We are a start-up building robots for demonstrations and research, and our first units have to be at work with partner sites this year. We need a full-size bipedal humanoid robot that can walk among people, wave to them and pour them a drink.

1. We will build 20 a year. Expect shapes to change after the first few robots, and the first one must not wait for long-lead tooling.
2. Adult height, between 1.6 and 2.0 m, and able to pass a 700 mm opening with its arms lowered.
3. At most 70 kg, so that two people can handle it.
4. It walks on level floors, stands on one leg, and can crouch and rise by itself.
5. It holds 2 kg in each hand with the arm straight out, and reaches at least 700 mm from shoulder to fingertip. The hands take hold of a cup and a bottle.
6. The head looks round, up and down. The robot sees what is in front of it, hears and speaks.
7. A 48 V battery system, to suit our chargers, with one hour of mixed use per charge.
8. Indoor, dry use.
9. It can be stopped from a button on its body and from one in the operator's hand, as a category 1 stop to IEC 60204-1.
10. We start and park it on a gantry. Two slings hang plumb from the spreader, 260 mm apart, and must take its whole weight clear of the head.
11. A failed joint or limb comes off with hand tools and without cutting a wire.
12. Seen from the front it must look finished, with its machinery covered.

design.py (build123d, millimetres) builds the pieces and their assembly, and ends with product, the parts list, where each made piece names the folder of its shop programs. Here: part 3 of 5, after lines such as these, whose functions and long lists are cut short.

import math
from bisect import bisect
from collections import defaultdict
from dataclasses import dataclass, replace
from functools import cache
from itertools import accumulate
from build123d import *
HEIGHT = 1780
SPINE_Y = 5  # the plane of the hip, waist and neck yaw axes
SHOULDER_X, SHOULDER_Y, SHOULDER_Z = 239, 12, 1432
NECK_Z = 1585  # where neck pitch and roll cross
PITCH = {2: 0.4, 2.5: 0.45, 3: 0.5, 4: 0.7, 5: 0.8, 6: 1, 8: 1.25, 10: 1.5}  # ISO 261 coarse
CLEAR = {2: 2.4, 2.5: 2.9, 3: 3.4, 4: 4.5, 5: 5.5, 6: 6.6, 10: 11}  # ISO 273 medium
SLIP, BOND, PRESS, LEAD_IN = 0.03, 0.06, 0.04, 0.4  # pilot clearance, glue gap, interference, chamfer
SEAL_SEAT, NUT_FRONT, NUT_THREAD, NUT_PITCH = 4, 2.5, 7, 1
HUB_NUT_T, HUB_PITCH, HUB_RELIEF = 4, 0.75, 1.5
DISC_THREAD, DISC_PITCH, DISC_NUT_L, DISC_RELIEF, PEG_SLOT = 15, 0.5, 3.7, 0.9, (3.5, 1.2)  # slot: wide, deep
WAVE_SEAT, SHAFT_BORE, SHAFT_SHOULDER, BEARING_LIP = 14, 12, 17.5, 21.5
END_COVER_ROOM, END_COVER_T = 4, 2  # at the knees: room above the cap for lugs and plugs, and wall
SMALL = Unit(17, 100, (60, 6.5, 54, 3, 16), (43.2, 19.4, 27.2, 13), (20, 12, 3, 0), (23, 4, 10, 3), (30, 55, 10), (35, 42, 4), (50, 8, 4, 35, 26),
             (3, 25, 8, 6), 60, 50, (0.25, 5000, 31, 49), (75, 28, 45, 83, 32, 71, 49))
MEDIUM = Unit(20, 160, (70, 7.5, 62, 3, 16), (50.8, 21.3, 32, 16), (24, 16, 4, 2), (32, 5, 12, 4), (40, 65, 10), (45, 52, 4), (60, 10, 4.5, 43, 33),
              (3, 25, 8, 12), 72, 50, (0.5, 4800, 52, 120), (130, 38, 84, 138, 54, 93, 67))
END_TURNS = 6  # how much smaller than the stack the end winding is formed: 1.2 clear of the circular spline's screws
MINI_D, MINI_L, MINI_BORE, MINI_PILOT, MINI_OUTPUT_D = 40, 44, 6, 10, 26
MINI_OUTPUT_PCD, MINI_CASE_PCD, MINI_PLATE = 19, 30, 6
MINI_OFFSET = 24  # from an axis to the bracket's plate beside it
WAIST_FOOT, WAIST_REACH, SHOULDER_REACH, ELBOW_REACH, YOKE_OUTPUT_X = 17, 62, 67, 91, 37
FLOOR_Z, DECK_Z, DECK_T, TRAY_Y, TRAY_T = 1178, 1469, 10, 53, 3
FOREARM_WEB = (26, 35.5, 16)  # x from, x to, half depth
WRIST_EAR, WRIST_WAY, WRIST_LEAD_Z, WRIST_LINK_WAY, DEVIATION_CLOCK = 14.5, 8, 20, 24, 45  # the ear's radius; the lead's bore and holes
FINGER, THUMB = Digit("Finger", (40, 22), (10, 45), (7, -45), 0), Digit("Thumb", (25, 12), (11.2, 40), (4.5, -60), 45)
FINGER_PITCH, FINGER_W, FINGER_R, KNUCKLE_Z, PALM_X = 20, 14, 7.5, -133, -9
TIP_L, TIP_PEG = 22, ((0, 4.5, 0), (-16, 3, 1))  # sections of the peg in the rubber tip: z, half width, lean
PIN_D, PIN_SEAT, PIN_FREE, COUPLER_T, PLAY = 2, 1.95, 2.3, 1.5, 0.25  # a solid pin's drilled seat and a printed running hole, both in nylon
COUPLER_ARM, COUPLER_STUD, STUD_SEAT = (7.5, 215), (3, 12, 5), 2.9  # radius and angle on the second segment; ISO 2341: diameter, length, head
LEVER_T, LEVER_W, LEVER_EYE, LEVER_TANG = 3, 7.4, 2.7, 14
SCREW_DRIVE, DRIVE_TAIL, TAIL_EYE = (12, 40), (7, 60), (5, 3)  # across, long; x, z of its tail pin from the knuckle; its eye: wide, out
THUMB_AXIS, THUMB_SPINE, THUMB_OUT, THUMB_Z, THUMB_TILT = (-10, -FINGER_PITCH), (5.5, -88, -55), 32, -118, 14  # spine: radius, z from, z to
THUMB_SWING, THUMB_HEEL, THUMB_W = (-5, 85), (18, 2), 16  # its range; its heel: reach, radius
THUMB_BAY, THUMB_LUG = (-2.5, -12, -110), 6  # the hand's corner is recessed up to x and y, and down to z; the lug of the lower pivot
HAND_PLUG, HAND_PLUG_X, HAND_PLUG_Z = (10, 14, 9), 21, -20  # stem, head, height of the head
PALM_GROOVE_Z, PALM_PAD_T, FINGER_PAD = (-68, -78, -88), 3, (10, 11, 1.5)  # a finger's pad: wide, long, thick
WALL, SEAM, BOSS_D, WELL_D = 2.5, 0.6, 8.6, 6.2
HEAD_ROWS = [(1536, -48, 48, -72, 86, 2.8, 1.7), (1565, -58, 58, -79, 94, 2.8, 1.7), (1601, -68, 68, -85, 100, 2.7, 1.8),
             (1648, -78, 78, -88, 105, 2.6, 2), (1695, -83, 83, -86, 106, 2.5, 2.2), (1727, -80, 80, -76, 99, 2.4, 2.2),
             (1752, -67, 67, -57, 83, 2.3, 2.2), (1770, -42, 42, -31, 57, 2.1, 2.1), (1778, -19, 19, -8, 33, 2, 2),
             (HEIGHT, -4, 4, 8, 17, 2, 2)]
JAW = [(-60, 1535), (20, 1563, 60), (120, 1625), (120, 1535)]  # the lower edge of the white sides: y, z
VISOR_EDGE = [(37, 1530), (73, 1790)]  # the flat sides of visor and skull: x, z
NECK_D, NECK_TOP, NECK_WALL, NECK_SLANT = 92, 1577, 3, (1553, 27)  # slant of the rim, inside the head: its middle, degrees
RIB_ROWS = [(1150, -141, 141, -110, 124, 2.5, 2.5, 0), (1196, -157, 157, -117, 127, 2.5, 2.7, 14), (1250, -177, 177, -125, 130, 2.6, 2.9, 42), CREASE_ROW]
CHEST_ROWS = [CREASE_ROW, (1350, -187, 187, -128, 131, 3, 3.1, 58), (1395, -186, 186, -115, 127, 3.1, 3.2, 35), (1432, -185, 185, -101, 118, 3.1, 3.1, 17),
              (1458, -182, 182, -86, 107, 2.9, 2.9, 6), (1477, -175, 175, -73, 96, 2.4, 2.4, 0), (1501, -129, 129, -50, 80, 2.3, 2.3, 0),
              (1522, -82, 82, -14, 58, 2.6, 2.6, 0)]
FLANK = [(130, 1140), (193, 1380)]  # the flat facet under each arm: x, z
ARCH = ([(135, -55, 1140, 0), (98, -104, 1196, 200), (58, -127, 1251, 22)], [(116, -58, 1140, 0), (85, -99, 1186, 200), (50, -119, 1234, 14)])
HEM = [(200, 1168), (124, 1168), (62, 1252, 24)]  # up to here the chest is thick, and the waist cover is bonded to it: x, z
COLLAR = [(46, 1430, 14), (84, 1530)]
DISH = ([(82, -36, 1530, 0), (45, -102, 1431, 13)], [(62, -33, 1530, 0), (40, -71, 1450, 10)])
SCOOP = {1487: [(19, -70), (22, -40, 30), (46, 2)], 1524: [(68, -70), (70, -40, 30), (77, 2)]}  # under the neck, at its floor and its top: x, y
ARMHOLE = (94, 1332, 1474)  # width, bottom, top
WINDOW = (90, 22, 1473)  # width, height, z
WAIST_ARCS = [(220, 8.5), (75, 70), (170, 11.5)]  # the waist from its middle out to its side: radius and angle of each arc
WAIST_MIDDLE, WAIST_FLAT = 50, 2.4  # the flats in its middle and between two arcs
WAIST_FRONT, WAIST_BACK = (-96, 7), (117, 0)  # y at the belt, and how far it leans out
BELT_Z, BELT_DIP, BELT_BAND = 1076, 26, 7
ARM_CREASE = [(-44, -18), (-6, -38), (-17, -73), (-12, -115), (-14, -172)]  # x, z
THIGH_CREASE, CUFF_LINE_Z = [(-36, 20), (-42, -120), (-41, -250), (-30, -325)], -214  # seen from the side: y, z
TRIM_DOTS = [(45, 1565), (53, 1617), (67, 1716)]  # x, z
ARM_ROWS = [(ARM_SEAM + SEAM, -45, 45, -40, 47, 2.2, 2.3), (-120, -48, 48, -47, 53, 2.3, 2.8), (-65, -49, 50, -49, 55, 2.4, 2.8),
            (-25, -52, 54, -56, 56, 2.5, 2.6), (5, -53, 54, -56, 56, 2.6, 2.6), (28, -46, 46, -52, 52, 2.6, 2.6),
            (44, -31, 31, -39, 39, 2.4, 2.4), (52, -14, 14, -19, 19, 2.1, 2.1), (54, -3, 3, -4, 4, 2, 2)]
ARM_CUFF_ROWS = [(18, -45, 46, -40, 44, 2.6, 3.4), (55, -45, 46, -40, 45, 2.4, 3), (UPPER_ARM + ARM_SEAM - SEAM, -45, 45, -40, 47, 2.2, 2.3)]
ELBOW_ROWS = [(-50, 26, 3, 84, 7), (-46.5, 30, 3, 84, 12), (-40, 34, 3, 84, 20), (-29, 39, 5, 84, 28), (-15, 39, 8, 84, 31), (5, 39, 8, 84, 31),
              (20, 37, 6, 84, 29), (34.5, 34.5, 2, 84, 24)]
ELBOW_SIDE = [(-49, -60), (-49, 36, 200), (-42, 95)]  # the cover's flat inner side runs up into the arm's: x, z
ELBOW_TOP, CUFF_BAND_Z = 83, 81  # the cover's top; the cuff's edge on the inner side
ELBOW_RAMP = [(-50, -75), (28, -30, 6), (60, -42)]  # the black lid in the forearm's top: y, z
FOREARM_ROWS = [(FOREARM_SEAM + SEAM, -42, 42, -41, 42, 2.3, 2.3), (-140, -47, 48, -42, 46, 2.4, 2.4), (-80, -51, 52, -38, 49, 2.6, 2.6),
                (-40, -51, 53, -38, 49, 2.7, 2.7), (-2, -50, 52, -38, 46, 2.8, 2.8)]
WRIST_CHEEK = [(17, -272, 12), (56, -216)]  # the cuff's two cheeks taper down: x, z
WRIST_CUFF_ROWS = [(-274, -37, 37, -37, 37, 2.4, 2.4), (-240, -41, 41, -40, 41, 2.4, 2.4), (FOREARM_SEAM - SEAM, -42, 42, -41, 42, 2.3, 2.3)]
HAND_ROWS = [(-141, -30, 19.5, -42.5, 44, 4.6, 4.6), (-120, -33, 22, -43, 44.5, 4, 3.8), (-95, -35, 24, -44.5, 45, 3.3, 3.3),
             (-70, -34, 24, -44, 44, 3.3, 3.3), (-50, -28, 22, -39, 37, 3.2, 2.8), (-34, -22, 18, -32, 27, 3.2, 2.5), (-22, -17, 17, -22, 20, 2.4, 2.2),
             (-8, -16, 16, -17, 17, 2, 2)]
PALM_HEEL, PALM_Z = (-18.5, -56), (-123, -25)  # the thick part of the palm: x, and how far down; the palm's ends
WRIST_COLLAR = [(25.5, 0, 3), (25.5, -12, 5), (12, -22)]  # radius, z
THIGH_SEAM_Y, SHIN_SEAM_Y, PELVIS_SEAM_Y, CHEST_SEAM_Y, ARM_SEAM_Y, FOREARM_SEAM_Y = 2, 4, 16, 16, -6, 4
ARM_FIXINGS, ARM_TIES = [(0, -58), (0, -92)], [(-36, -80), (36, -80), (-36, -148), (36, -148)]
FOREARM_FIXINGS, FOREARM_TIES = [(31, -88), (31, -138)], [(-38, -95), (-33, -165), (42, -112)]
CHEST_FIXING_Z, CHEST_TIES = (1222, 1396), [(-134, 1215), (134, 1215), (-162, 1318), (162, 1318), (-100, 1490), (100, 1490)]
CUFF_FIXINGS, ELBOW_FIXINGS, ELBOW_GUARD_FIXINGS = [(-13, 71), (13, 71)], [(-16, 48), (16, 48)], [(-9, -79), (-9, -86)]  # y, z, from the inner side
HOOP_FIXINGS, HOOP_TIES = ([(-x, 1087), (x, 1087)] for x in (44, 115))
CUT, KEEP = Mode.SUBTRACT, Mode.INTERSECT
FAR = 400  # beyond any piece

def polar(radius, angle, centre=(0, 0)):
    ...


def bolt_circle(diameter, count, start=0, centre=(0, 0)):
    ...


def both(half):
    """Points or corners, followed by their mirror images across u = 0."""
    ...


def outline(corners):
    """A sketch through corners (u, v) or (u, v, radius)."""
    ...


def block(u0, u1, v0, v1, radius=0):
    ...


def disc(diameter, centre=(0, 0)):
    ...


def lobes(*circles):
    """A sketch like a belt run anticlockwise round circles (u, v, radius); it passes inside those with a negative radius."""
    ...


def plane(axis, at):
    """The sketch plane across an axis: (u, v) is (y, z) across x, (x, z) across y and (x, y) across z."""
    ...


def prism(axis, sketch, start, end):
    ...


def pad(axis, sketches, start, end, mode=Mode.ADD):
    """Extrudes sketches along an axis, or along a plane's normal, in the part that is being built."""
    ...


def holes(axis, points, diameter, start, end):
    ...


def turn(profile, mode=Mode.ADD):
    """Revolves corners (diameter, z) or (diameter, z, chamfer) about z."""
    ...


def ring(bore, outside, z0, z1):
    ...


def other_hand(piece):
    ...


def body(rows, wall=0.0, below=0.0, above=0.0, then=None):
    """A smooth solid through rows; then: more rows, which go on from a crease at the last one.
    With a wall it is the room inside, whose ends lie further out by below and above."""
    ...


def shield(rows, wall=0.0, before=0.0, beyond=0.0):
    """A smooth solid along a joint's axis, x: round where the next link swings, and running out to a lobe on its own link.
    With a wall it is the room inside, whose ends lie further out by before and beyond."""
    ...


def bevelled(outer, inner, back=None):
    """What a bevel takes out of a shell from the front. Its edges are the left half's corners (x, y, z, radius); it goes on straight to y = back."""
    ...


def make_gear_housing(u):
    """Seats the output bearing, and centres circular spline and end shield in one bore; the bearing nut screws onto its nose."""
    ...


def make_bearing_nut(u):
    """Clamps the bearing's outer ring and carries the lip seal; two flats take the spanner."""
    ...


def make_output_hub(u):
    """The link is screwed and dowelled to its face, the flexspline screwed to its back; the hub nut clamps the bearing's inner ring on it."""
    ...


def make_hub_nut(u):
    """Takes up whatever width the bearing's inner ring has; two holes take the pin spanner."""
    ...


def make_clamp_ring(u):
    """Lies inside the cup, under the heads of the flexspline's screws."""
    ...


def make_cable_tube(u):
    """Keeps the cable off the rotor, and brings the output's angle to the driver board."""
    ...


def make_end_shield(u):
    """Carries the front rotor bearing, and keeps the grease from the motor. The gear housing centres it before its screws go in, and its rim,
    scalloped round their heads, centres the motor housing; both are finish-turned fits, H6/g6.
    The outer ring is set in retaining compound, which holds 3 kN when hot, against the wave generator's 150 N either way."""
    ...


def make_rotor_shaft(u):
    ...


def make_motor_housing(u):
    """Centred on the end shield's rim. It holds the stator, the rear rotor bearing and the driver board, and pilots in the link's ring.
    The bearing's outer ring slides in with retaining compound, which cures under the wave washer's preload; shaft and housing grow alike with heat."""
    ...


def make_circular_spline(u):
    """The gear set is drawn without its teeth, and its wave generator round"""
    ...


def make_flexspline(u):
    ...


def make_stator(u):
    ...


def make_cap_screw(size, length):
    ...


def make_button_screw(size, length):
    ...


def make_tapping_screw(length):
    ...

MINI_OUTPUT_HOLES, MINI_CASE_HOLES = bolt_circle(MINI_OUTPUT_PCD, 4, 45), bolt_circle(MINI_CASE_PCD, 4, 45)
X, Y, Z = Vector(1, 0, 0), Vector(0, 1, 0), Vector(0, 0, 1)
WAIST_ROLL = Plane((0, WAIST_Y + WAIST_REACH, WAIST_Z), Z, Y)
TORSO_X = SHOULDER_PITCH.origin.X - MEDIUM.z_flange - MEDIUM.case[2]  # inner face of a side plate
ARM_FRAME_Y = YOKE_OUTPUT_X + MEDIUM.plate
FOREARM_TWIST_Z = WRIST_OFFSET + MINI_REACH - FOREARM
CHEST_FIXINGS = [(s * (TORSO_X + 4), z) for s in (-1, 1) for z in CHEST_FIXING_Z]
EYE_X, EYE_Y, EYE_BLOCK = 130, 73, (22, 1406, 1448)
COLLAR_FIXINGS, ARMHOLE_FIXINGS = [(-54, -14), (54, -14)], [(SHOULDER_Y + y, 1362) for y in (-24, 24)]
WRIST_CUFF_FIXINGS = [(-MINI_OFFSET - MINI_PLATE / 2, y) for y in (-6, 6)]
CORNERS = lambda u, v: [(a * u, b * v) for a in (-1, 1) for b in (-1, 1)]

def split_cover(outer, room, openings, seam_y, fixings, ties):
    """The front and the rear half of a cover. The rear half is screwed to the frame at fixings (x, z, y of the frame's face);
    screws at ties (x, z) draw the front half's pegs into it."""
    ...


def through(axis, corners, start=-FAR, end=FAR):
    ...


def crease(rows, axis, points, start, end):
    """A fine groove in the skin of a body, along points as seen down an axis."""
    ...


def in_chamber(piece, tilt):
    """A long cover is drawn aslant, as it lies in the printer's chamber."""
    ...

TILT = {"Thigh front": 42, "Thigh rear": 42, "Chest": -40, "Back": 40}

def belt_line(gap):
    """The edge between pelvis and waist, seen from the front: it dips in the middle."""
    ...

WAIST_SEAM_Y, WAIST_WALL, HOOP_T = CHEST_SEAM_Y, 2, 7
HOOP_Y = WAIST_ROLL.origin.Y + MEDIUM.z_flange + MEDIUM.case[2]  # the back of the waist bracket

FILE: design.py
def waist_frame(front):
    """At the middle of the belt: its y points into the body, and its z up the waist."""
    (y, lean), way = (WAIST_FRONT, X) if front else (WAIST_BACK, -X)
    return Plane((0, y, BELT_Z), way, Z.rotate(Axis.X, lean))


def waist_half(front, wall=0.0):
    at, heading, corners = (WAIST_MIDDLE / 2, wall), 0, []
    for radius, angle in WAIST_ARCS:
        reach = (radius - wall) * math.tan(math.radians(angle / 2))
        corners.append((*polar(reach, heading, at), radius - wall))
        heading += angle
        at = polar(reach + WAIST_FLAT, heading, corners[-1])
    return prism(waist_frame(front), outline(both([*corners, (at[0], FAR)])), -60, 220)


def waist_body(wall=0.0):
    return waist_half(True, wall) & waist_half(False, wall)


def waist_panel(front):
    """The middle surface of a half of the waist cover."""
    if front:
        trim = prism("y", outline([*belt_line(2), *both(HEM)]) - block(-23, 23, 1222, 1226, 1.9), -FAR, WAIST_SEAM_Y)
    else:
        ways = [disc(WELL_D + 3, p) for p in HOOP_FIXINGS + HOOP_TIES]  # for the driver
        trim = prism("y", block(-FAR, FAR, BELT_Z + 2, HEM[0][1]) - ways, WAIST_SEAM_Y, FAR)
    return Shell((waist_half(front, WAIST_WALL / 2).shell() & trim).faces())


def make_waist_cover(front):
    """A knit of nylon and elastane that stretches to 2.5 times its length; the waist's full bend asks for 2. It is bonded along both edges,
    inside the chest's hem and round the hoop, so it can neither slip out nor gape. Its turned-in hems and the zips of its side seams are not drawn"""
    with BuildPart() as part:
        add([Solid.thicken(waist_panel(front), s * WAIST_WALL / 2) for s in (-1, 1)])
    return part.part


@cache
def waist_hoop():
    """Holds the waist cover's lower edge to the belt line. Each half comes off with its half of the cover, and the chest or the back"""
    top = HOOP_FIXINGS[0][1] + 7
    band = through("y", [*belt_line(2), (FAR, top), (-FAR, top)]) - prism("y", block(-FAR, FAR, 0, BELT_Z + 2), WAIST_SEAM_Y, FAR)
    outer = waist_body(WAIST_WALL) & band
    roll_unit = prism("z", block(-MEDIUM.case_d / 2, MEDIUM.case_d / 2, 0, WAIST_ROLL.origin.Y + MEDIUM.length + 1, 2), 0, HEIGHT)
    feet = [prism("z", block(s * (HOOP_FIXINGS[1][0] - 6), s * FAR, HOOP_Y, FAR), 0, HEIGHT) for s in (-1, 1)]  # they stand on the waist bracket
    return split_cover(outer, waist_body(WAIST_WALL + HOOP_T).cut(*feet), [roll_unit], WAIST_SEAM_Y, [(*p, HOOP_Y) for p in HOOP_FIXINGS], HOOP_TIES)


def make_waist_hoop_front():
    return waist_hoop()[0]


def make_waist_hoop_rear():
    return waist_hoop()[1]


@cache
def trunk(wall=0.0):
    past, flank = 1 if wall else 0, [(x - wall, z) for x, z in FLANK]
    return body(RIB_ROWS, wall, past, then=CHEST_ROWS, above=past) & through("y", both([*flank, (flank[-1][0], HEIGHT)]))


ARMHOLE_SKETCH = lambda gap: block(SHOULDER_Y - ARMHOLE[0] / 2 + gap, SHOULDER_Y + ARMHOLE[0] / 2 - gap, ARMHOLE[1] + gap, ARMHOLE[2] - gap, 42 - gap)
FANS, FAN, FAN_Y = [(-50, 1412), (50, 1412)], (40, 10, 32), 58  # x, z; width, depth, hole pitch; the mouth of their ducts, above the computers
AIR_INLET = (3, 48, range(1190, 1231, 8))  # slots: x from, x to, heights
EYES, EYE_WELL = both([(EYE_X, EYE_Y)]), (40, EYE_BLOCK[2] + 0.5)  # diameter, underside
STOP_BUTTON, MAIN_SWITCH, CHARGE_SOCKET, SERVICE_SOCKET = (0, 102, 1425), (-84, 106, 1205), (84, 106, 1205), (84, 116, 1320)  # on the floors of their wells
BACK_WELLS, PANEL_T = {STOP_BUTTON: 46, MAIN_SWITCH: 30, CHARGE_SOCKET: 30, SERVICE_SOCKET: 30}, 3
SPEAKER, SPEAKER_SIZE = (0, -116, 1275), (36, 5.5)


@cache
def chest_cover():
    room = trunk(WALL).cut(*[prism("y", disc(FAN[0] + 2, p) - disc(FAN[0] - 2, p), FAN_Y, FAR) for p in FANS],
                           *[prism("y", disc(d + 2 * WALL, (x, z)), y - PANEL_T, FAR) for (x, y, z), d in BACK_WELLS.items()],
                           *[prism("z", disc(EYE_WELL[0] + 2 * WALL, p), EYE_WELL[1], HEIGHT) for p in EYES],
                           prism("y", disc(44, SPEAKER[::2]), -FAR, SPEAKER[1]))
    room -= through("y", both([(HEM[0][0], 1100), *HEM[:2]]), CHEST_SEAM_Y, FAR).fuse(through("y", both([(HEM[0][0], 1100), *HEM]), -FAR, CHEST_SEAM_Y)) - waist_body()
    openings = [bevelled(*ARCH, 0), through("y", both(COLLAR), -FAR, CHEST_SEAM_Y), prism("z", disc(NECK_D + 6, (0, SPINE_Y)), DECK_Z, HEIGHT),
                *[prism("x", ARMHOLE_SKETCH(0), s * 140, s * FAR) for s in (-1, 1)]]
    return split_cover(trunk(), room, openings, CHEST_SEAM_Y, [(*p, TRAY_Y) for p in CHEST_FIXINGS], CHEST_TIES)


def make_chest():
    with BuildPart() as part:
        add(chest_cover()[0])
        (x, y, z), (d, depth) = SPEAKER, SPEAKER_SIZE
        holes("y", [(x, z)], d + 0.4, y - depth, y)
        pad("y", [disc(d - 4, (x, z)), block(-10, 10, z - 24, z)], y - depth - 1.5, y, CUT)  # room for the cone, and the sound duct
    return in_chamber(part.part, TILT["Chest"])


def make_back():
    """Air comes in at the low slots, rises past the battery and the computers, and leaves through the fans' two ducts.
    With the wells of buttons, sockets and the gantry's eyes"""
    (x0, x1, heights), flange = AIR_INLET, FAN[0] / 2 + 2
    with BuildPart() as part:
        add(chest_cover()[1])
        pad("y", [block(x - flange, x + flange, z - flange, z + flange, 4) - disc(FAN[0] - 2, (x, z)) for x, z in FANS], FAN_Y, FAN_Y + 10)
        pad("y", [block(x - half, x + half, z + 6 * k - 2, z + 6 * k + 2, 1.9) for x, z in FANS for k, half in zip(range(-2, 3), (11, 17, 18, 17, 11))], FAN_Y, FAR, CUT)
        pad("y", [block(s * x0, s * x1, z - 2, z + 2, 1.9) for s in (-1, 1) for z in heights], TRAY_Y, FAR, CUT)
        holes("z", EYES, EYE_WELL[0], EYE_WELL[1] + WALL, HEIGHT)
        holes("z", EYES, 21, EYE_BLOCK[2], HEIGHT)
        holes("y", [(x + s * FAN[2] / 2, z + s * FAN[2] / 2) for x, z in FANS for s in (-1, 1)], 2.3, FAN_Y, FAN_Y + 10)
        for (x, y, z), d in BACK_WELLS.items():
            holes("y", [(x, z)], d, y, FAR)
            holes("y", [(x, z)], 16.2, TRAY_Y, y)
    return in_chamber(part.part, TILT["Back"])


def make_fan():
    """Drawn without its blades"""
    half = FAN[0] / 2
    with BuildPart() as part:
        pad("z", block(-half, half, -half, half, 3), 0, FAN[1])
        pad("z", disc(FAN[0] - 2) - disc(20), 0, FAN[1], CUT)
        pad("z", [block(-half, half, -1, 1), block(-1, 1, -half, half)], FAN[1] - 2, FAN[1])
        holes("z", CORNERS(FAN[2] / 2, FAN[2] / 2), CLEAR[3], 0, FAN[1])
    return part.part


def make_stop_button():
    """For a 16 mm panel hole (IEC 60947-5-5); the panel's face is z = 0. Its head is drawn in one with its body"""
    with BuildPart() as part:
        turn([(0, -28), (14.8, -28), (14.8, -10), (16, -10), (16, 0), (20, 0), (20, 5), (14, 5), (14, 13), (30, 13), (30, 27, 4), (0, 27)])
    return part.part


def make_main_switch():
    """For a 16 mm panel hole; the panel's face is z = 0. Its button is drawn in one with its body"""
    with BuildPart() as part:
        turn([(0, -26), (14.8, -26), (14.8, -15), (16, -15), (16, 0), (18, 0), (18, 2, 0.8), (12, 2), (12, 2.3), (0, 2.3)])
    return part.part


def make_panel_socket(pins):
    """GX16; it goes in from behind, and the panel's back is z = 0."""
    with BuildPart() as part:
        turn([(0, 7.5), (15, 7.5), (15, 2.5), (19, 2.5), (19, 0), (16, 0), (16, -11.5), (13.2, -11.5), (13.2, -1), (0, -1)])
        pad("z", [disc(2, p) for p in bolt_circle(7.6, pins)], -8, -1)
    return part.part


CAMERA, CAMERA_Y, CAMERA_HOLES = (84, 20, 20), -41, [(-22.5, 0), (22.5, 0)]
CAMERA_Z, NECK_FOOT = WINDOW[2] - CAMERA[2] / 2, min(SCOOP)
FIELD_TOP, FIELD_FOOT = (Vector(0, y, z) for _, y, z, _ in DISH[1])
WINDOW_FACE = Plane(FIELD_FOOT + (FIELD_TOP - FIELD_FOOT) * ((WINDOW[2] - FIELD_FOOT.Z) / (FIELD_TOP - FIELD_FOOT).Z), X, (FIELD_TOP - FIELD_FOOT).cross(X))
WINDOW_SKETCH = lambda more: block(-WINDOW[0] / 2 - more, WINDOW[0] / 2 + more, -WINDOW[1] / 2 - more, WINDOW[1] / 2 + more, 10 + more)


def make_collar():
    """The grey dish at the throat: wide bevels lead down to a leaning field, in which the window lies flush, and the neck stands in a scoop above it.
    A shelf behind it carries the depth camera, and is screwed under the torso's deck."""
    edge, shelf, roof = [(x - SEAM, height + SEAM, *r) for x, height, *r in COLLAR], CAMERA_Z - 3, NECK_FOOT - 3
    with BuildPart() as part:
        add(trunk(0.8))
        add(through("y", both(edge), -FAR, CHEST_SEAM_Y - SEAM / 2), mode=KEEP)
        pad("x", outline([(-98, 1428), (-67, 1447), (-62, shelf), (-44, shelf), (-44, roof), (20, roof), (20, 1428)]), -FAR, FAR, CUT)
        add(bevelled(*DISH), mode=CUT)
        loft([plane("z", z) * outline(both(corners)) for z, corners in SCOOP.items()], mode=CUT)
        pad("z", outline(both([(48, -62), (60, -30, 10), (60, -8, 5)])), shelf, CAMERA_Z)
        pad("z", [disc(10, p) for p in COLLAR_FIXINGS], CAMERA_Z, DECK_Z)
        pad(WINDOW_FACE, WINDOW_SKETCH(0.1), -2, 2, CUT)
        pad(WINDOW_FACE, WINDOW_SKETCH(-2), 0, 4, CUT)
        pad("x", outline([(-61, CAMERA_Z), (-52, roof - 0.5), (0, roof - 0.5), (0, CAMERA_Z)]), -CAMERA[0] / 2 - 0.5, CAMERA[0] / 2 + 0.5, CUT)
        holes("z", [(0, SPINE_Y)], NECK_D + 1, NECK_FOOT, HEIGHT)
        holes("z", [(0, SPINE_Y)], NECK_D - 4 * NECK_WALL, DECK_Z + 1, HEIGHT)
        holes("z", [(0, SPINE_Y)], MINI_D + 4, 0, DECK_Z)
        holes("z", COLLAR_FIXINGS + [(x, CAMERA_Y) for x, _ in CAMERA_HOLES], CLEAR[3], shelf, DECK_Z)
    return part.part


def make_window():
    """Smoked acrylic, which lets the camera's infrared through."""
    with BuildPart() as part:
        pad("z", WINDOW_SKETCH(0), 0, 2)
    return part.part


def make_shoulder_cover():
    """Closes the armhole round the shoulder yoke. Drawn about the middle of the armhole."""
    face, foot = 178, TORSO_X + MEDIUM.case[2]
    points = [(y - SHOULDER_Y, z) for y, z in ARMHOLE_FIXINGS]
    with BuildPart() as part:
        pad("x", Pos(-SHOULDER_Y, 0) * ARMHOLE_SKETCH(1), face - 18, face)
        pad("x", Pos(-SHOULDER_Y, 0) * ARMHOLE_SKETCH(3), face - 18, face - WALL, CUT)
        pad("x", [disc(BOSS_D + 1, p) for p in points], foot, face)
        pad("x", disc(81, (0, SHOULDER_Z)), face, face + 12)
        holes("x", [(0, SHOULDER_Z)], 77, foot, face + 12)
        holes("x", points, CLEAR[3], foot, face)
        holes("x", points, WELL_D, foot + WALL, face)
    return part.part


def make_neck_sleeve():
    """A length of thin, soft tube, whose free rim the jaw presses in by up to 10 at the ends of its travel.
    It is cut aslant, so that the roll servo clears its rim when the head tips back."""
    middle, angle = NECK_SLANT
    with BuildPart() as part:
        add(ring(NECK_D - 2 * NECK_WALL, NECK_D, 0, NECK_Z - DECK_Z))
        split(bisect_by=Plane((0, 0, middle - NECK_FOOT), X, Z.rotate(Axis.X, -angle)), keep=Keep.BOTTOM)
    return part.part


HEAD_DECK_Z, HEAD_DECK_Y = NECK_Z + MINI_OFFSET + MINI_PLATE, SPINE_Y + 2 * MINI_OFFSET + MINI_PLATE
HEAD_SEAM_Y, HEAD_TIES = 30, [(-42, 1660), (42, 1660), (0, 1752)]
EAR = lambda gap: outline([(-36 + gap, 1500), (-36 + gap, 1724 - gap, 48 - gap), (62 - gap, 1724 - gap, 48 - gap), (62 - gap, 1660 - gap),
                           (120, 1660 - gap), (120, 1500)])


def under_head():
    return [through("x", [(-100, 1532), (-72, 1540), (20, 1561, 60), (120, 1561), (120, 1500), (-100, 1500)]), prism("z", disc(NECK_D + 5, (0, SPINE_Y)), 1500, NECK_TOP + 4)]


def between_trims(wall=0.0):
    return through("y", both([(x - wall, z) for x, z in VISOR_EDGE]))


@cache
def head_cover():
    room = (body(HEAD_ROWS[:-1], WALL, 1, -WALL) & between_trims(WALL)) - prism("z", block(-FAR, FAR, HEAD_DECK_Y - 24, FAR), HEAD_DECK_Z, HEAD_DECK_Z + 9)
    return split_cover(body(HEAD_ROWS) & between_trims(), room, under_head(), HEAD_SEAM_Y, [], HEAD_TIES)


def make_visor():
    return head_cover()[0]


def make_skull():
    with BuildPart() as part:
        add(head_cover()[1])
        holes("z", bolt_circle(MINI_CASE_PCD, 4, 45, (0, HEAD_DECK_Y)), 2.3, HEAD_DECK_Z, HEAD_DECK_Z + 9)
        holes("z", [(0, HEAD_DECK_Y + 27)], 8, HEAD_DECK_Z, HEAD_DECK_Z + 9)  # cable way
        holes("y", bolt_circle(MINI_OUTPUT_PCD, 4, 45, (0, NECK_Z)), 6.6, HEAD_DECK_Y, FAR)  # ways for the driver
    return part.part


@cache
def temple():
    return (body(HEAD_ROWS) & through("y", [*VISOR_EDGE, (FAR, VISOR_EDGE[1][1]), (FAR, VISOR_EDGE[0][1])])).cut(*under_head(), through("x", JAW))


def make_head_trim():
    with BuildPart() as part:
        add(temple())
        pad("x", EAR(-2.5), 0, FAR, CUT)
        add([prism("y", disc(3, p), -FAR, 0) - body(HEAD_ROWS[:-1], 1.2, 1, -WALL) for p in TRIM_DOTS], mode=CUT)
    return part.part


def make_ear_panel():
    with BuildPart() as part:
        add(temple())
        pad("x", EAR(2.5), 0, FAR, KEEP)
        add(body(HEAD_ROWS[:-1], WALL, 1, -WALL) & prism("x", block(-26, 46, NECK_TOP + 10, 1708, 34), 0, FAR), mode=CUT)
    return part.part


@cache
def arm_cover():
    openings = [through("y", [(-20, 70), (-47, -20, 40), (-38, -60, 12), (-70, -74), (-70, 70)]),  # beside the yoke's disc
                through("x", [(-31, 4, 10), (8, 4, 10), (8, 100), (-31, 100)], 0, FAR),  # the slot that the yoke runs in as the arm is raised
                through("x", [(-31, -40), (8, -40), (8, 100), (-31, 100)], -FAR, 0),
                crease(ARM_ROWS[:-1], "y", ARM_CREASE, -FAR, -20)]
    fixings = [(*p, ARM_FRAME_Y) for p in ARM_FIXINGS]
    return split_cover(body(ARM_ROWS), body(ARM_ROWS[:-1], WALL, 1, -WALL), openings, ARM_SEAM_Y, fixings, ARM_TIES)


def make_arm_front():
    return arm_cover()[0]


def make_arm_rear():
    return arm_cover()[1]


ELBOW_WEB = [YOKE_OUTPUT_X - SMALL.z_flange - t for t in (SMALL.case[2], 0)]  # inner and outer face of the elbow yoke's web
ELBOW_SEAM_X = sum(ELBOW_WEB) / 2


@cache
def arm_cuff():
    """A band round the arm, with a skirt on the outer side. Two screws draw the inner half's tabs and the outer half's posts against the yoke's web."""
    web, z = ELBOW_WEB[0], CUFF_FIXINGS[0][1] - 4.5
    tab = [(-FAR, CUFF_BAND_Z), (web - WALL, CUFF_BAND_Z), (web - WALL, z), (web, z), (web, ELBOW_TOP), (-FAR, ELBOW_TOP)]
    holds = [solid for y, z in CUFF_FIXINGS for solid in (through("y", tab, y - 4, y + 4), prism("x", disc(BOSS_D, (y, z)), ELBOW_WEB[1], FAR))]
    with BuildPart() as part:
        add(body(ARM_CUFF_ROWS))
        add(body(ARM_CUFF_ROWS, WALL, 1, 1) - prism("z", disc(FAR), ELBOW_TOP + 1, FAR), mode=CUT)
        add(body(ARM_CUFF_ROWS, WALL + 2, 1, 1), mode=CUT)  # a thicker rim above the elbow cover
        pad("x", outline([(-70, 88), (-30, 86, 12), (-15, 52, 30), (4, 22, 10), (26, 30, 14), (70, 52), (70, 0), (-70, 0)]), -FAR, FAR, CUT)
        pad("y", outline([(-60, CUFF_BAND_Z), (-22, CUFF_BAND_Z, 12), (-4, 30), (-4, 0), (-60, 0)]), -FAR, FAR, CUT)
        add([solid & body(ARM_CUFF_ROWS, WALL / 2) for solid in holds])
    return part.part


def make_arm_cuff_outer():
    with BuildPart() as part:
        add(arm_cuff())
        pad("x", disc(FAR), -FAR, SEAM / 2, CUT)
        pad("x", [disc(BOSS_D, p) for p in CUFF_FIXINGS], ELBOW_WEB[1], SEAM)
        holes("x", CUFF_FIXINGS, 2.3, ELBOW_WEB[1], ELBOW_WEB[1] + 11)
    return part.part


def make_arm_cuff_inner():
    with BuildPart() as part:
        add(arm_cuff())
        pad("x", disc(FAR), -SEAM / 2, FAR, CUT)
        holes("x", CUFF_FIXINGS, BOSS_D + 1, ELBOW_SEAM_X, 0)
        holes("x", CUFF_FIXINGS, CLEAR[3], -FAR, 0)
    return part.part


@cache
def elbow_cover():
    """One smooth shell round the elbow unit and its yoke, up into the cuff. Its halves are screwed together through the yoke's web."""
    wall, posts = END_COVER_T, [prism("x", disc(BOSS_D + 1, p), -FAR, FAR) for p in ELBOW_FIXINGS]
    side = lambda inset: through("y", [*[(x + inset, *rest) for x, *rest in ELBOW_SIDE], (FAR, ELBOW_SIDE[-1][1]), (FAR, ELBOW_SIDE[0][1])])
    with BuildPart() as part:
        add(shield(ELBOW_ROWS) & side(0))
        add((shield(ELBOW_ROWS, wall, 0, -wall) & side(wall)).cut(*posts), mode=CUT)
        pad("z", disc(FAR), ELBOW_TOP, FAR, CUT)
        holes("x", ELBOW_FIXINGS, BOSS_D + 2, *ELBOW_WEB)
    return part.part


def make_elbow_cover_outer():
    with BuildPart() as part:
        add(elbow_cover())
        pad("x", disc(FAR), -FAR, ELBOW_SEAM_X + SEAM / 2, CUT)
        holes("x", [(0, 0)], SMALL.nose + 4.6, 0, FAR)
        holes("x", CUFF_FIXINGS, BOSS_D + 1, 0, FAR)
        holes("x", ELBOW_FIXINGS, 2.3, ELBOW_WEB[1], ELBOW_WEB[1] + 11)
    return part.part


def make_elbow_cover_inner():
    """It closes the driver's end of the unit too."""
    with BuildPart() as part:
        add(elbow_cover())
        pad("x", block(-FAR, FAR, -FAR, CUFF_BAND_Z - SEAM), -FAR, ELBOW_SEAM_X - SEAM / 2, KEEP)
        holes("x", ELBOW_FIXINGS, CLEAR[3], -FAR, 0)
        holes("x", ELBOW_FIXINGS, WELL_D, -FAR, ELBOW_WEB[0] - WALL)
    return part.part


@cache
def forearm_cover():
    openings = [through("x", [(-70, -84), (-28, -66, 20), (2, -2, 14), (30, -36, 20), (70, -46), (70, 20), (-70, 20)]),
                through("x", [*[(y, z - 1.5, *r) for y, z, *r in ELBOW_RAMP], (60, 20), (-50, 20)], -FAR, 0)]
    fixings = [(*p, FOREARM_WEB[2]) for p in FOREARM_FIXINGS]
    return split_cover(body(FOREARM_ROWS), body(FOREARM_ROWS, WALL, 1, 1), openings, FOREARM_SEAM_Y, fixings, FOREARM_TIES)


def make_forearm_front():
    return forearm_cover()[0]


def make_forearm_rear():
    return forearm_cover()[1]


def make_elbow_guard():
    """A lid in the forearm's top, which ramps up to the elbow cover. Its tab is screwed to the forearm frame's web."""
    (web, plate, half), under = FOREARM_WEB, [(y, z - WALL, *r) for y, z, *r in reversed(ELBOW_RAMP)]
    with BuildPart() as part:
        add(body(FOREARM_ROWS, WALL + 0.4, 1, 1))
        pad("x", outline([*ELBOW_RAMP, *under]), -FAR, FAR, KEEP)
        pad("x", outline([(-14, -91, 1), (-3, -91, 1), (4, -45.5), (-14, -55.5)]), web - WALL, web)
        pad("y", outline([(web, -FAR), (web, -54.5), (plate - 0.5, -54.5), (plate - 0.5, 0), (FAR, 0), (FAR, -FAR)]), -half - 1, half + 1, CUT)
        holes("x", ELBOW_GUARD_FIXINGS, CLEAR[3], 0, web)
    return part.part


def make_wrist_cuff():
    """Notched on both sides for the wrist to flex; a ledge inside is screwed onto the stem bracket."""
    ledge = prism("z", block(-12, 12, MINI_D / 2 + 2, FAR), FOREARM_TWIST_Z - 8, FOREARM_TWIST_Z + 3) - prism("z", block(-FAR, FAR, 0, MINI_OFFSET + MINI_PLATE + 0.3), -FAR, FOREARM_TWIST_Z)
    with BuildPart() as part:
        add(body(WRIST_CUFF_ROWS))
        add(prism("z", disc(FAR), CUFF_LINE_Z, CUFF_LINE_Z + 1) - body(WRIST_CUFF_ROWS, 0.6, 1, 1), mode=CUT)
        add(body(WRIST_CUFF_ROWS, WALL, 1, 1) - ledge, mode=CUT)
        pad("z", block(-12, 12, MINI_D / 2 + 2, 35), FOREARM_TWIST_Z, FOREARM_TWIST_Z + WALL)
        pad("z", block(-12, 12, MINI_OFFSET + MINI_PLATE + 0.3, 35), FOREARM_TWIST_Z - 8, FOREARM_TWIST_Z)
        for s, top in ((1, -226), (-1, -216)):
            pad("x", outline([(-30, -280), (-29.5, top, 10), (24, top, 12), (27, -280)]), 0, s * FAR, CUT)
        pad("y", outline(both([*WRIST_CHEEK, (WRIST_CHEEK[-1][0], 0)])), -FAR, FAR, KEEP)
        holes("z", [(y, -x) for x, y in WRIST_CUFF_FIXINGS], CLEAR[3], FOREARM_TWIST_Z, 0)
    return part.part


# ================================================================ hand
# A digit is drawn straight, pointing down from its knuckle; it bends about y toward -x.
COUPLER_END = polar(*COUPLER_ARM)  # x, z of the coupler's stud, from the second segment's own joint
LUG_Y = FINGER_W / 2 + PLAY
COUPLER_Y = (FINGER_PITCH - COUPLER_T) / 2  # it lies in a slot in the middle of a lug
LUG_T = FINGER_PITCH - 2 * LUG_Y
FINGER_Y = [FINGER_PITCH * (k - 1.5) for k in range(4)]
PALM_FIXINGS = [(27, -51), (0, -110), (FINGER_PITCH, -110), (10, -30)]  # y, z
SWING_SERVO, HAND_BOARD, HAND_BOARD_AT, THUMB_LEAD_Z, THUMB_PIN_L = (12, 20), (30, 22, 6), (2, 6, -46), -67, 24
SWING_SERVO_Z, THUMB_PIN_Z = THUMB_SPINE[2] + 1.1, THUMB_SPINE[1] - THUMB_LUG
THUMB_NOTCH = block(-FAR, THUMB_BAY[1], THUMB_BAY[2], SWING_SERVO_Z - 0.1, 1)
THUMB_BASE = Pos(-THUMB_OUT, 0, THUMB_Z) * Rot(0, THUMB_TILT, 0) * Rot(0, 0, 180)  # the thumb's knuckle, from its swing axis


def knuckle_holes(digit, middles, z):
    """Beside digits at y = middles: the couplers' slots, and the holes for their pivots, the knuckle pin and the drives' tail pin."""
    for y in middles:
        pad("y", block(-20, 11, z - 10, z + 3.5), y + COUPLER_Y - 0.15, y + COUPLER_Y + COUPLER_T + 0.15, CUT)
    holes("y", [(0, z), (DRIVE_TAIL[0], z + DRIVE_TAIL[1])], PIN_SEAT, -FAR, FAR)
    holes("y", [polar(digit.root[0], digit.root[1] + digit.splay, (0, z))], PIN_D - PRESS, -FAR, FAR)


def make_first_segment(digit):
    """Its near end has a pocket for the steel lever; its far end is a fork."""
    half, end = FINGER_W / 2, -digit.lengths[0]
    with BuildPart() as part:
        pad("y", lobes((0, 0, FINGER_R), (0, end, FINGER_R)), -half, half)
        fillet(part.faces().filter_by(Axis.Y).edges(), 2)
        pad("y", outline([(3, 12), (3, -6), (10, -8), (14, 12)]), -3.8, 3.8, CUT)  # room for the drive's clevis
        pad("y", block(-12, 12, 3, 12), -3.8, 3.8, CUT)
        pad("z", block(-LEVER_W / 2 - 0.1, LEVER_W / 2 + 0.1, -LEVER_T / 2 - 0.1, LEVER_T / 2 + 0.1), -LEVER_TANG, 12, CUT)
        pad("y", outline([(12, end + 8), (-12, end + 10), (-12, end - 10), (12, end - 10)]), -3 - PLAY, 3 + PLAY, CUT)
        pad("y", block(-12, 12, end - 10, end + 9) - disc(7, (0, end)) - block(-1, 12, end, end + 9), 3, half, CUT)  # room for the second segment's cheek
        holes("y", [(0, 0)], PIN_FREE, -half, half)
        holes("y", [(0, end)], PIN_D - PRESS, -half, half)
    return part.part


def make_lever(digit):
    """Its tang lies in the first segment, and the screw drive's clevis is pinned to its eye"""
    half, reach, angle = LEVER_W / 2, digit.lever[0], digit.lever[1] - digit.splay
    tip, corner = polar(reach + LEVER_EYE, angle), half * math.tan(math.radians(90 - angle) / 2)
    with BuildPart() as part:
        pad("z", outline([(-half, -LEVER_TANG, 0.5), (half, -LEVER_TANG, 0.5), (half, -corner, 2), *[(*polar(LEVER_EYE, angle + s * 90, tip), 2.5) for s in (-1, 1)],
                          (-half, corner, half)]), -LEVER_T / 2, LEVER_T / 2)
        holes("z", [(0, 0), polar(reach, angle)], PIN_D + 0.1, -LEVER_T, LEVER_T)
    return part.part


def make_second_segment(digit):
    """Its tongue turns in the fork. The coupler's stud stands in a solid cheek, which runs on into the segment's body."""
    half, end, boss = FINGER_W / 2, -digit.lengths[1], (*COUPLER_END, 3.4)
    with BuildPart() as part:
        pad("z", block(-7, 7, -half, half, 2), end, -FINGER_R - 1)
        pad("y", lobes((0, 0, 6.8), (0, -5, 6.8)), -3, 3)
        pad("y", lobes(boss, (-5.5, -10, 1), (1, -9, 1)), -3, half - 0.5)
        pad("y", disc(2 * boss[2] - 0.4, COUPLER_END), 0, COUPLER_Y - PLAY)
        add(Pos(0, 0, end) * tip_peg())
        holes("y", [(0, 0)], PIN_FREE, -half, half)
        holes("y", [COUPLER_END], STUD_SEAT, -half, COUPLER_Y)
    return part.part


def tip_peg():
    return Solid.make_loft([(plane("z", z) * block(-half - lean, half - lean, -half, half, 1.5)).outer_wire() for z, half, lean in TIP_PEG])


def make_fingertip():
    """A soft rubber thimble, 50 Shore A, bonded onto the second segment's peg."""
    with BuildPart() as part:
        loft([plane("z", z) * block(-half - lean, half - lean, -wide, wide, 4) for z, half, wide, lean in ((0, 7.5, 7.5, 0), (-TIP_L, 5, 6, 1.5))])
        fillet(part.faces().sort_by(Axis.Z)[0].edges(), 3.5)
        add(tip_peg(), mode=CUT)
    return part.part


def make_finger_pad():
    wide, long, thick = FINGER_PAD
    with BuildPart() as part:
        pad("z", block(-wide / 2, wide / 2, -long / 2, long / 2, 2), 0, thick)
    return part.part


def coupler_length(digit):
    return math.dist(polar(*digit.root), (COUPLER_END[0], COUPLER_END[1] - digit.lengths[0]))

def make_coupler(digit):
    """Crosses from the back of the knuckle to the palm side of the second segment, and so curls it."""
    length = coupler_length(digit)
    with BuildPart() as part:
        pad("z", lobes((0, 0, 2.6), (5.5, 4, -4), (5.5, length - 5, -4), (0, length, 3.3), (-5.5, length - 5, -4), (-5.5, 4, -4)), 0, COUPLER_T)
        for y, d in ((0, PIN_D), (length, COUPLER_STUD[0])):
            holes("z", [(0, y)], d + 0.2, 0, COUPLER_T)
    return part.part


def make_pin(diameter, length, head=0.0):
    with BuildPart() as part:
        pad("z", disc(diameter), 0, length)
        if head:
            pad("z", disc(head), length, length + 1)
    return part.part


def make_screw_drive_case():
    """It hangs from its tail eye, at the origin."""
    half, (eye, out) = SCREW_DRIVE[0] / 2, TAIL_EYE
    with BuildPart() as part:
        pad("z", block(-half, half, -half, half, 2), -out - SCREW_DRIVE[1], -out)
        pad("y", outline(both([(eye / 2, -out), (eye / 2, eye / 2, eye / 2)])), -eye / 2, eye / 2)
        pad("z", block(-2.05, 2.05, -2.05, 2.05), -out - SCREW_DRIVE[1], -out - 10, CUT)
        holes("y", [(0, 0)], PIN_D + 0.1, -half, half)
    return part.part


def make_screw_drive_rod():
    """Its clevis pin lies at the origin."""
    with BuildPart() as part:
        pad("z", block(-2, 2, -2, 2), 8, 37)
        pad("y", outline(both([(2.2, -2.2, 2.2), (2.2, 9.7)])), -3.4, 3.4)
        pad("y", block(-3, 3, -3, 8), -1.6, 1.6, CUT)
        holes("y", [(0, 0)], PIN_D, -4, 4)
    return part.part


def make_swing_servo_case():
    half = SWING_SERVO[0] / 2
    with BuildPart() as part:
        pad("z", block(-half, half, -half, half, 2), 0, SWING_SERVO[1])
        turn([(0, 0), (4.1, 0), (4.1, 3), (6.1, 3), (6.1, 6.1), (0, 6.1)], CUT)
    return part.part


def make_swing_servo_shaft():
    with BuildPart() as part:
        turn([(0, -9), (4, -9), (4, 3.05), (6, 3.05), (6, 6.05), (0, 6.05)])
        pad("z", block(-3, 3, 1.5, 3), -9, -1, CUT)
    return part.part


def drive_pocket(y, z, start, end):
    """Room for a screw drive to swing on its tail pin, so that its rod takes no side load."""
    half, eye, tail = SCREW_DRIVE[0] / 2 + PLAY, TAIL_EYE[0] / 2 + PLAY, z + DRIVE_TAIL[1]
    pad("x", block(y - half, y + half, z, tail - TAIL_EYE[1] + 0.6), start, end, CUT)
    pad("x", block(y - eye, y + eye, z, tail + eye), start, end, CUT)
    pad("x", block(y - LUG_Y, y + LUG_Y, z - 10, z + 10), -20, max(start, end), CUT)


def make_thumb_base():
    """A solid wedge round the thumb's screw drive. Its round spine swings in a bay of the palm, on the flat of the servo's shaft above and on a pin below.
    Fully opposed, its heel stands on the palm's pad, and keeps the weight of what is held off the servo."""
    (spine, foot, top), wide, half, (reach, r) = THUMB_SPINE, LUG_Y + LUG_T, THUMB_W / 2, THUMB_HEEL
    heel = Vector(PALM_X - WALL - PALM_PAD_T - r - THUMB_AXIS[0], reach).rotate(Axis.Z, -THUMB_SWING[0])
    with BuildPart() as web:
        pad("z", outline([(spine, -spine, spine - 0.5), (spine, spine, spine - 0.5), (-15, half, 30), (-29, half), (-29, -half), (-15, -half, 30)]), THUMB_Z, top)
        pad("y", outline([(spine, top), (spine, foot), (-spine - 1, foot, 3), (-28, foot - 20), (-29, foot - 20), (-25, top)]), -FAR, FAR, KEEP)
        pad("z", lobes((heel.X, heel.Y, r), (-22, 6, 1), (-9, 4, 1)), foot + 2, foot + 8)
    with BuildPart() as column:
        pad("y", outline([(-5.5, -9, 6), (10, -9, 5), (10.5, 4), (14, 14, 20), (14, DRIVE_TAIL[1] + 4, 8), (0, DRIVE_TAIL[1] + 4), (-5.5, 10)]), -wide, wide)
        pad("x", outline(both([(wide, -FAR), (wide, 5, 12), (half, 20, 20), (half, FAR)])), -FAR, FAR, KEEP)
        add(THUMB_BASE.inverse() * web.part)
        knuckle_holes(THUMB, [0], 0)
        drive_pocket(0, 0, 20, DRIVE_TAIL[0] - SCREW_DRIVE[0] / 2 - 0.4)
    with BuildPart() as part:
        add(THUMB_BASE * column.part)
        pad("z", disc(FAR), top, 0, CUT)
        pad("z", block(-FAR, -21, -2.8, 2.8), top - 2, top, CUT)  # the drive's tail eye lies open here
        pad("z", disc(4 + BOND) - block(-3, 3, 1.5 + BOND / 2, 3), THUMB_LEAD_Z, top, CUT)
        pad("y", block(-2.5, FAR, THUMB_LEAD_Z - 2, THUMB_LEAD_Z + 2), -FAR, FAR, CUT)  # wire way
        holes("x", [(0, THUMB_LEAD_Z)], 3.5, -24, 0)
        holes("z", [(0, 0)], COUPLER_STUD[0] + 0.3, foot, foot + 9)
    return part.part


def swing_servo_pocket():
    """Half of it is in the hand's back, with room for a rubber pad, and half in the palm, which clamps the servo onto that"""
    (x, y), half = THUMB_AXIS, SWING_SERVO[0] / 2
    pad("z", block(x - half, x + half + FINGER_PAD[2], y - half - 0.1, y + half + 0.1), SWING_SERVO_Z - 1, SWING_SERVO_Z + SWING_SERVO[1] + 0.1, CUT)


def make_hand_back():
    """The crowned body of the hand, waisted under its collar and drawn over the knuckles. The palm closes the pockets of three drives;
    the index finger's is a tunnel under the thumb's bay."""
    (x, y), floor = THUMB_AXIS, THUMB_BAY[0]
    with BuildPart() as part:
        add(body(HAND_ROWS))
        revolve(Plane.XZ * outline([(0, 0), *WRIST_COLLAR, (0, WRIST_COLLAR[-1][1])]), Axis.Z)
        pad("y", outline([(-FAR, PALM_Z[1]), (PALM_X, PALM_Z[1]), (PALM_X, KNUCKLE_Z - 3, 8), (PALM_X + 12, KNUCKLE_Z - 15), (-FAR, KNUCKLE_Z - 15)]), -FAR, FAR, CUT)
        knuckle_holes(FINGER, FINGER_Y, KNUCKLE_Z)
        for middle, start in zip(FINGER_Y, (floor + WALL, -20, -20, -20)):
            drive_pocket(middle, KNUCKLE_Z, start, DRIVE_TAIL[0] + SCREW_DRIVE[0] / 2 + 2.4)
        pad("x", THUMB_NOTCH, -FAR, floor, CUT)
        pad("z", lobes((x, y, 3.6), (floor, y, 3.6)), THUMB_PIN_Z, THUMB_SPINE[1] - 2 * PLAY)
        holes("z", [THUMB_AXIS], STUD_SEAT, THUMB_PIN_Z, THUMB_SPINE[1])
        swing_servo_pocket()
        pad("x", disc(HAND_PLUG[1], (0, HAND_PLUG_Z)), 0, HAND_PLUG_X)
        holes("x", [(0, HAND_PLUG_Z)], HAND_PLUG[0], 0, FAR)
        holes("x", [(0, HAND_PLUG_Z)], HAND_PLUG[1] + 0.4, HAND_PLUG_X, FAR)
        pad("x", block(-10, 22, -58, -34, 2), -20, HAND_BOARD_AT[0], CUT)  # room for the controller
        pad("x", [block(-14, 35, -78, -57, 2), block(-3, 3, -36, PALM_Z[1] - 1), block(-15, -9, -44, -36)], -20, HAND_BOARD_AT[0], CUT)  # wire ways
        pad("x", block(-28, -4, -78, -64, 2), floor + WALL, 4, CUT)
        holes("z", [(0, 0)], WRIST_WAY, -30, 0)
        holes("z", MINI_CASE_HOLES, 2.3, -11, 0)
        holes("x", PALM_FIXINGS, 2.3, PALM_X, PALM_X + 9)
    return part.part


def make_palm():
    """Notched for the thumb's base. Its heel clamps the swing servo, and a stud inside holds the controller down."""
    face, (heel, foot), (z0, z1), (x, y, z) = PALM_X - WALL, PALM_HEEL, PALM_Z, HAND_BOARD_AT
    with BuildPart() as part:
        add(body(HAND_ROWS))
        pad("y", outline([(PALM_X, z0), (PALM_X, z1 - PLAY), (heel, z1 - PLAY), (heel, foot, 3), (face, foot - 5), (face, z0)]), -FAR, FAR, KEEP)
        pad("x", THUMB_NOTCH, -FAR, 0, CUT)
        swing_servo_pocket()
        pad("x", disc(10, (y + 6, z)), PALM_X, x - HAND_BOARD[2])
        holes("x", PALM_FIXINGS, CLEAR[3], face, PALM_X)
        holes("x", PALM_FIXINGS, WELL_D, -FAR, face)
    return part.part


def make_palm_pad():
    """Rubber, slotted into ribs; two of the palm's screw heads lie in it. Drawn flat: its x and y are the hand's y and z."""
    half = PALM_PAD_T / 2
    with BuildPart() as part:
        pad("z", block(-39, 38, -122, -62, 4), -half, half)
        pad("z", [THUMB_NOTCH, *[block(THUMB_BAY[1] + 4, 33, z - 1.5, z + 1.5, 1.4) for z in PALM_GROOVE_Z]], -half, half, CUT)
        holes("z", PALM_FIXINGS, 7, -half, half)
    return part.part


def make_hand_plug():
    """Closes the hole through which the hand's lead is drawn in."""
    stem, head, high = HAND_PLUG
    with BuildPart() as part:
        turn([(0, -6), (stem, -6, 1), (stem, 0), (head, 0), (head, high, 2), (0, high)])
    return part.part


# ================================================================ list of pieces
PIECES, MAKERS, SYMMETRY = {}, {}, {}
WHITE, BLACK, GREY, ANODISED = "#f1f0f2 paint", "#101114 paint", "#3a3a44 paint", "#17181c anodised"
AL7075, AL6061, STEEL = "aluminium 7075-T6", "aluminium 6061-T6", "alloy steel 42CrMo4"


def thread(size, start, end, male=False, pitch=None):
    return {"male": male, "d": size, "pitch": pitch or PITCH[size], "from": list(start), "to": list(end)}


def made(name, maker, material, finish, *sizes, mirror_plane="x", **more):
    """mirror_plane: the piece's own plane of symmetry, by which it serves the right side too; None if it comes left and right."""
    maker, SYMMETRY[name] = cache(maker), mirror_plane
    kinds = {name: lambda: maker(*sizes)} if mirror_plane else {f"{name} left": lambda: maker(*sizes), f"{name} right": lambda: other_hand(maker(*sizes))}
    for kind, MAKERS[kind] in kinds.items():
        PIECES[kind] = {"folder": kind.lower().replace(" ", "_"), "material": material, "finish": finish, **more}


def bought(name, sold_as, maker, *sizes, **more):
    MAKERS[name], SYMMETRY[name], PIECES[name] = lambda: maker(*sizes), "x", {"bought": sold_as, **more}
    return name


def screw(size, length):
    """Class 12.9. Every thread in metal, those of ring nuts and rod ends too, is set with medium threadlocker."""
    return bought(f"Screw M{size}x{length}", f"ISO4762 M{size}x{length}", make_cap_screw, size, length, finish="blackened steel")


def button_screw(size, length):
    return bought(f"Button screw M{size}", f"ISO7380 M{size}x{length}", make_button_screw, size, length)


def tapping(length):
    return bought(f"Tapping screw {length}", f"TAPPING 2.9x{length}", make_tapping_screw, length)


def list_unit(u):
    n, m, nose = u.size, u.motor_name, u.z_bearing + 0.2
    nut_thread = lambda male: [thread(u.nose, (0, 0, nose + (0 if male else 2)), (0, 0, nose + NUT_THREAD), male, NUT_PITCH)]
    made(f"Gear housing {n}", make_gear_housing, AL7075, ANODISED, u, threads=nut_thread(True))
    made(f"Bearing nut {n}", make_bearing_nut, AL7075, ANODISED, u, threads=nut_thread(False))
    made(f"Motor housing {m}", make_motor_housing, AL6061, ANODISED, u)
    made(f"Output hub {n}", make_output_hub, AL7075, ANODISED, u, threads=[thread(u.hub_thread, (0, 0, u.z_hub), (0, 0, u.z_ring - 1 + HUB_RELIEF), True, HUB_PITCH)])
    made(f"Hub nut {n}", make_hub_nut, STEEL, "blackened steel", u, threads=[thread(u.hub_thread, (0, 0, 0), (0, 0, HUB_NUT_T), False, HUB_PITCH)])
    made(f"Clamp ring {n}", make_clamp_ring, STEEL, "blackened steel", u)
    made(f"Cable tube {m}", make_cable_tube, AL6061, "aluminium", u)
    made(f"End shield {n}", make_end_shield, AL7075, "aluminium", u)
    made(f"Rotor shaft {m}", make_rotor_shaft, AL7075, "aluminium", u,
         threads=[thread(DISC_THREAD, (0, 0, u.z_disc_nut + DISC_NUT_L), (0, 0, u.z_disc_nut + DISC_RELIEF), True, DISC_PITCH)])
    gear = (f"strain wave reducer, high-torque cup component set {n}, {u.ratio} to 1, {u.rating[2]} N m, "
            "output boss and hollow wave generator bored to order")
    motor = (f"frameless torque motor {u.motor[0]} x {u.motor[1]}, bore {u.motor[4]}, {u.rating[0]} N m, wound for {u.rating[1]} rpm at 48 V, "
             f"end turns {u.motor[0] - END_TURNS} across at most, with a 10k thermistor")
    roller = "crossed roller bearing {} x {} x {}, split outer ring".format(*u.bearing)
    steel, rollers = {"material": "bearing steel", "finish": "bright steel"}, (u.bearing[0] + u.bearing[1]) / 2
    bought(f"Circular spline {n}", gear, make_circular_spline, u, grams=u.grams[0], material="cast iron", finish="grey steel")
    bought(f"Flexspline {n}", gear, make_flexspline, u, grams=u.grams[1], **steel)
    bought(f"Wave generator {n}", gear, ring, WAVE_SEAT, u.cup[0] - 1.4, u.z_spline, u.z_shield - 0.5, grams=u.grams[2], **steel)
    bought(f"Stator {m}", motor, make_stator, u, grams=u.grams[3], material="laminated silicon steel", finish="copper")
    bought(f"Rotor {m}", motor, ring, u.motor[4], u.motor[3] - 1.2, u.z_stack, u.z_stack_end, grams=u.grams[4], material="steel ring with neodymium magnets", finish="nickel")
    bought(f"Output bearing outer {n}", roller, ring, rollers + 0.1, u.bearing[1], u.z_bearing, u.z_ring, grams=u.grams[5], **steel)
    bought(f"Output bearing inner {n}", roller, ring, u.bearing[0], rollers - 0.1, u.z_bearing, u.z_ring, grams=u.grams[6], **steel)
    bought(f"Lip seal {n}", "shaft seal G {} x {} x {}".format(*u.seal), ring, *u.seal[:2], u.z_seal, u.z_seal + u.seal[2], grams=4, material="rubber NBR", finish="black rubber")
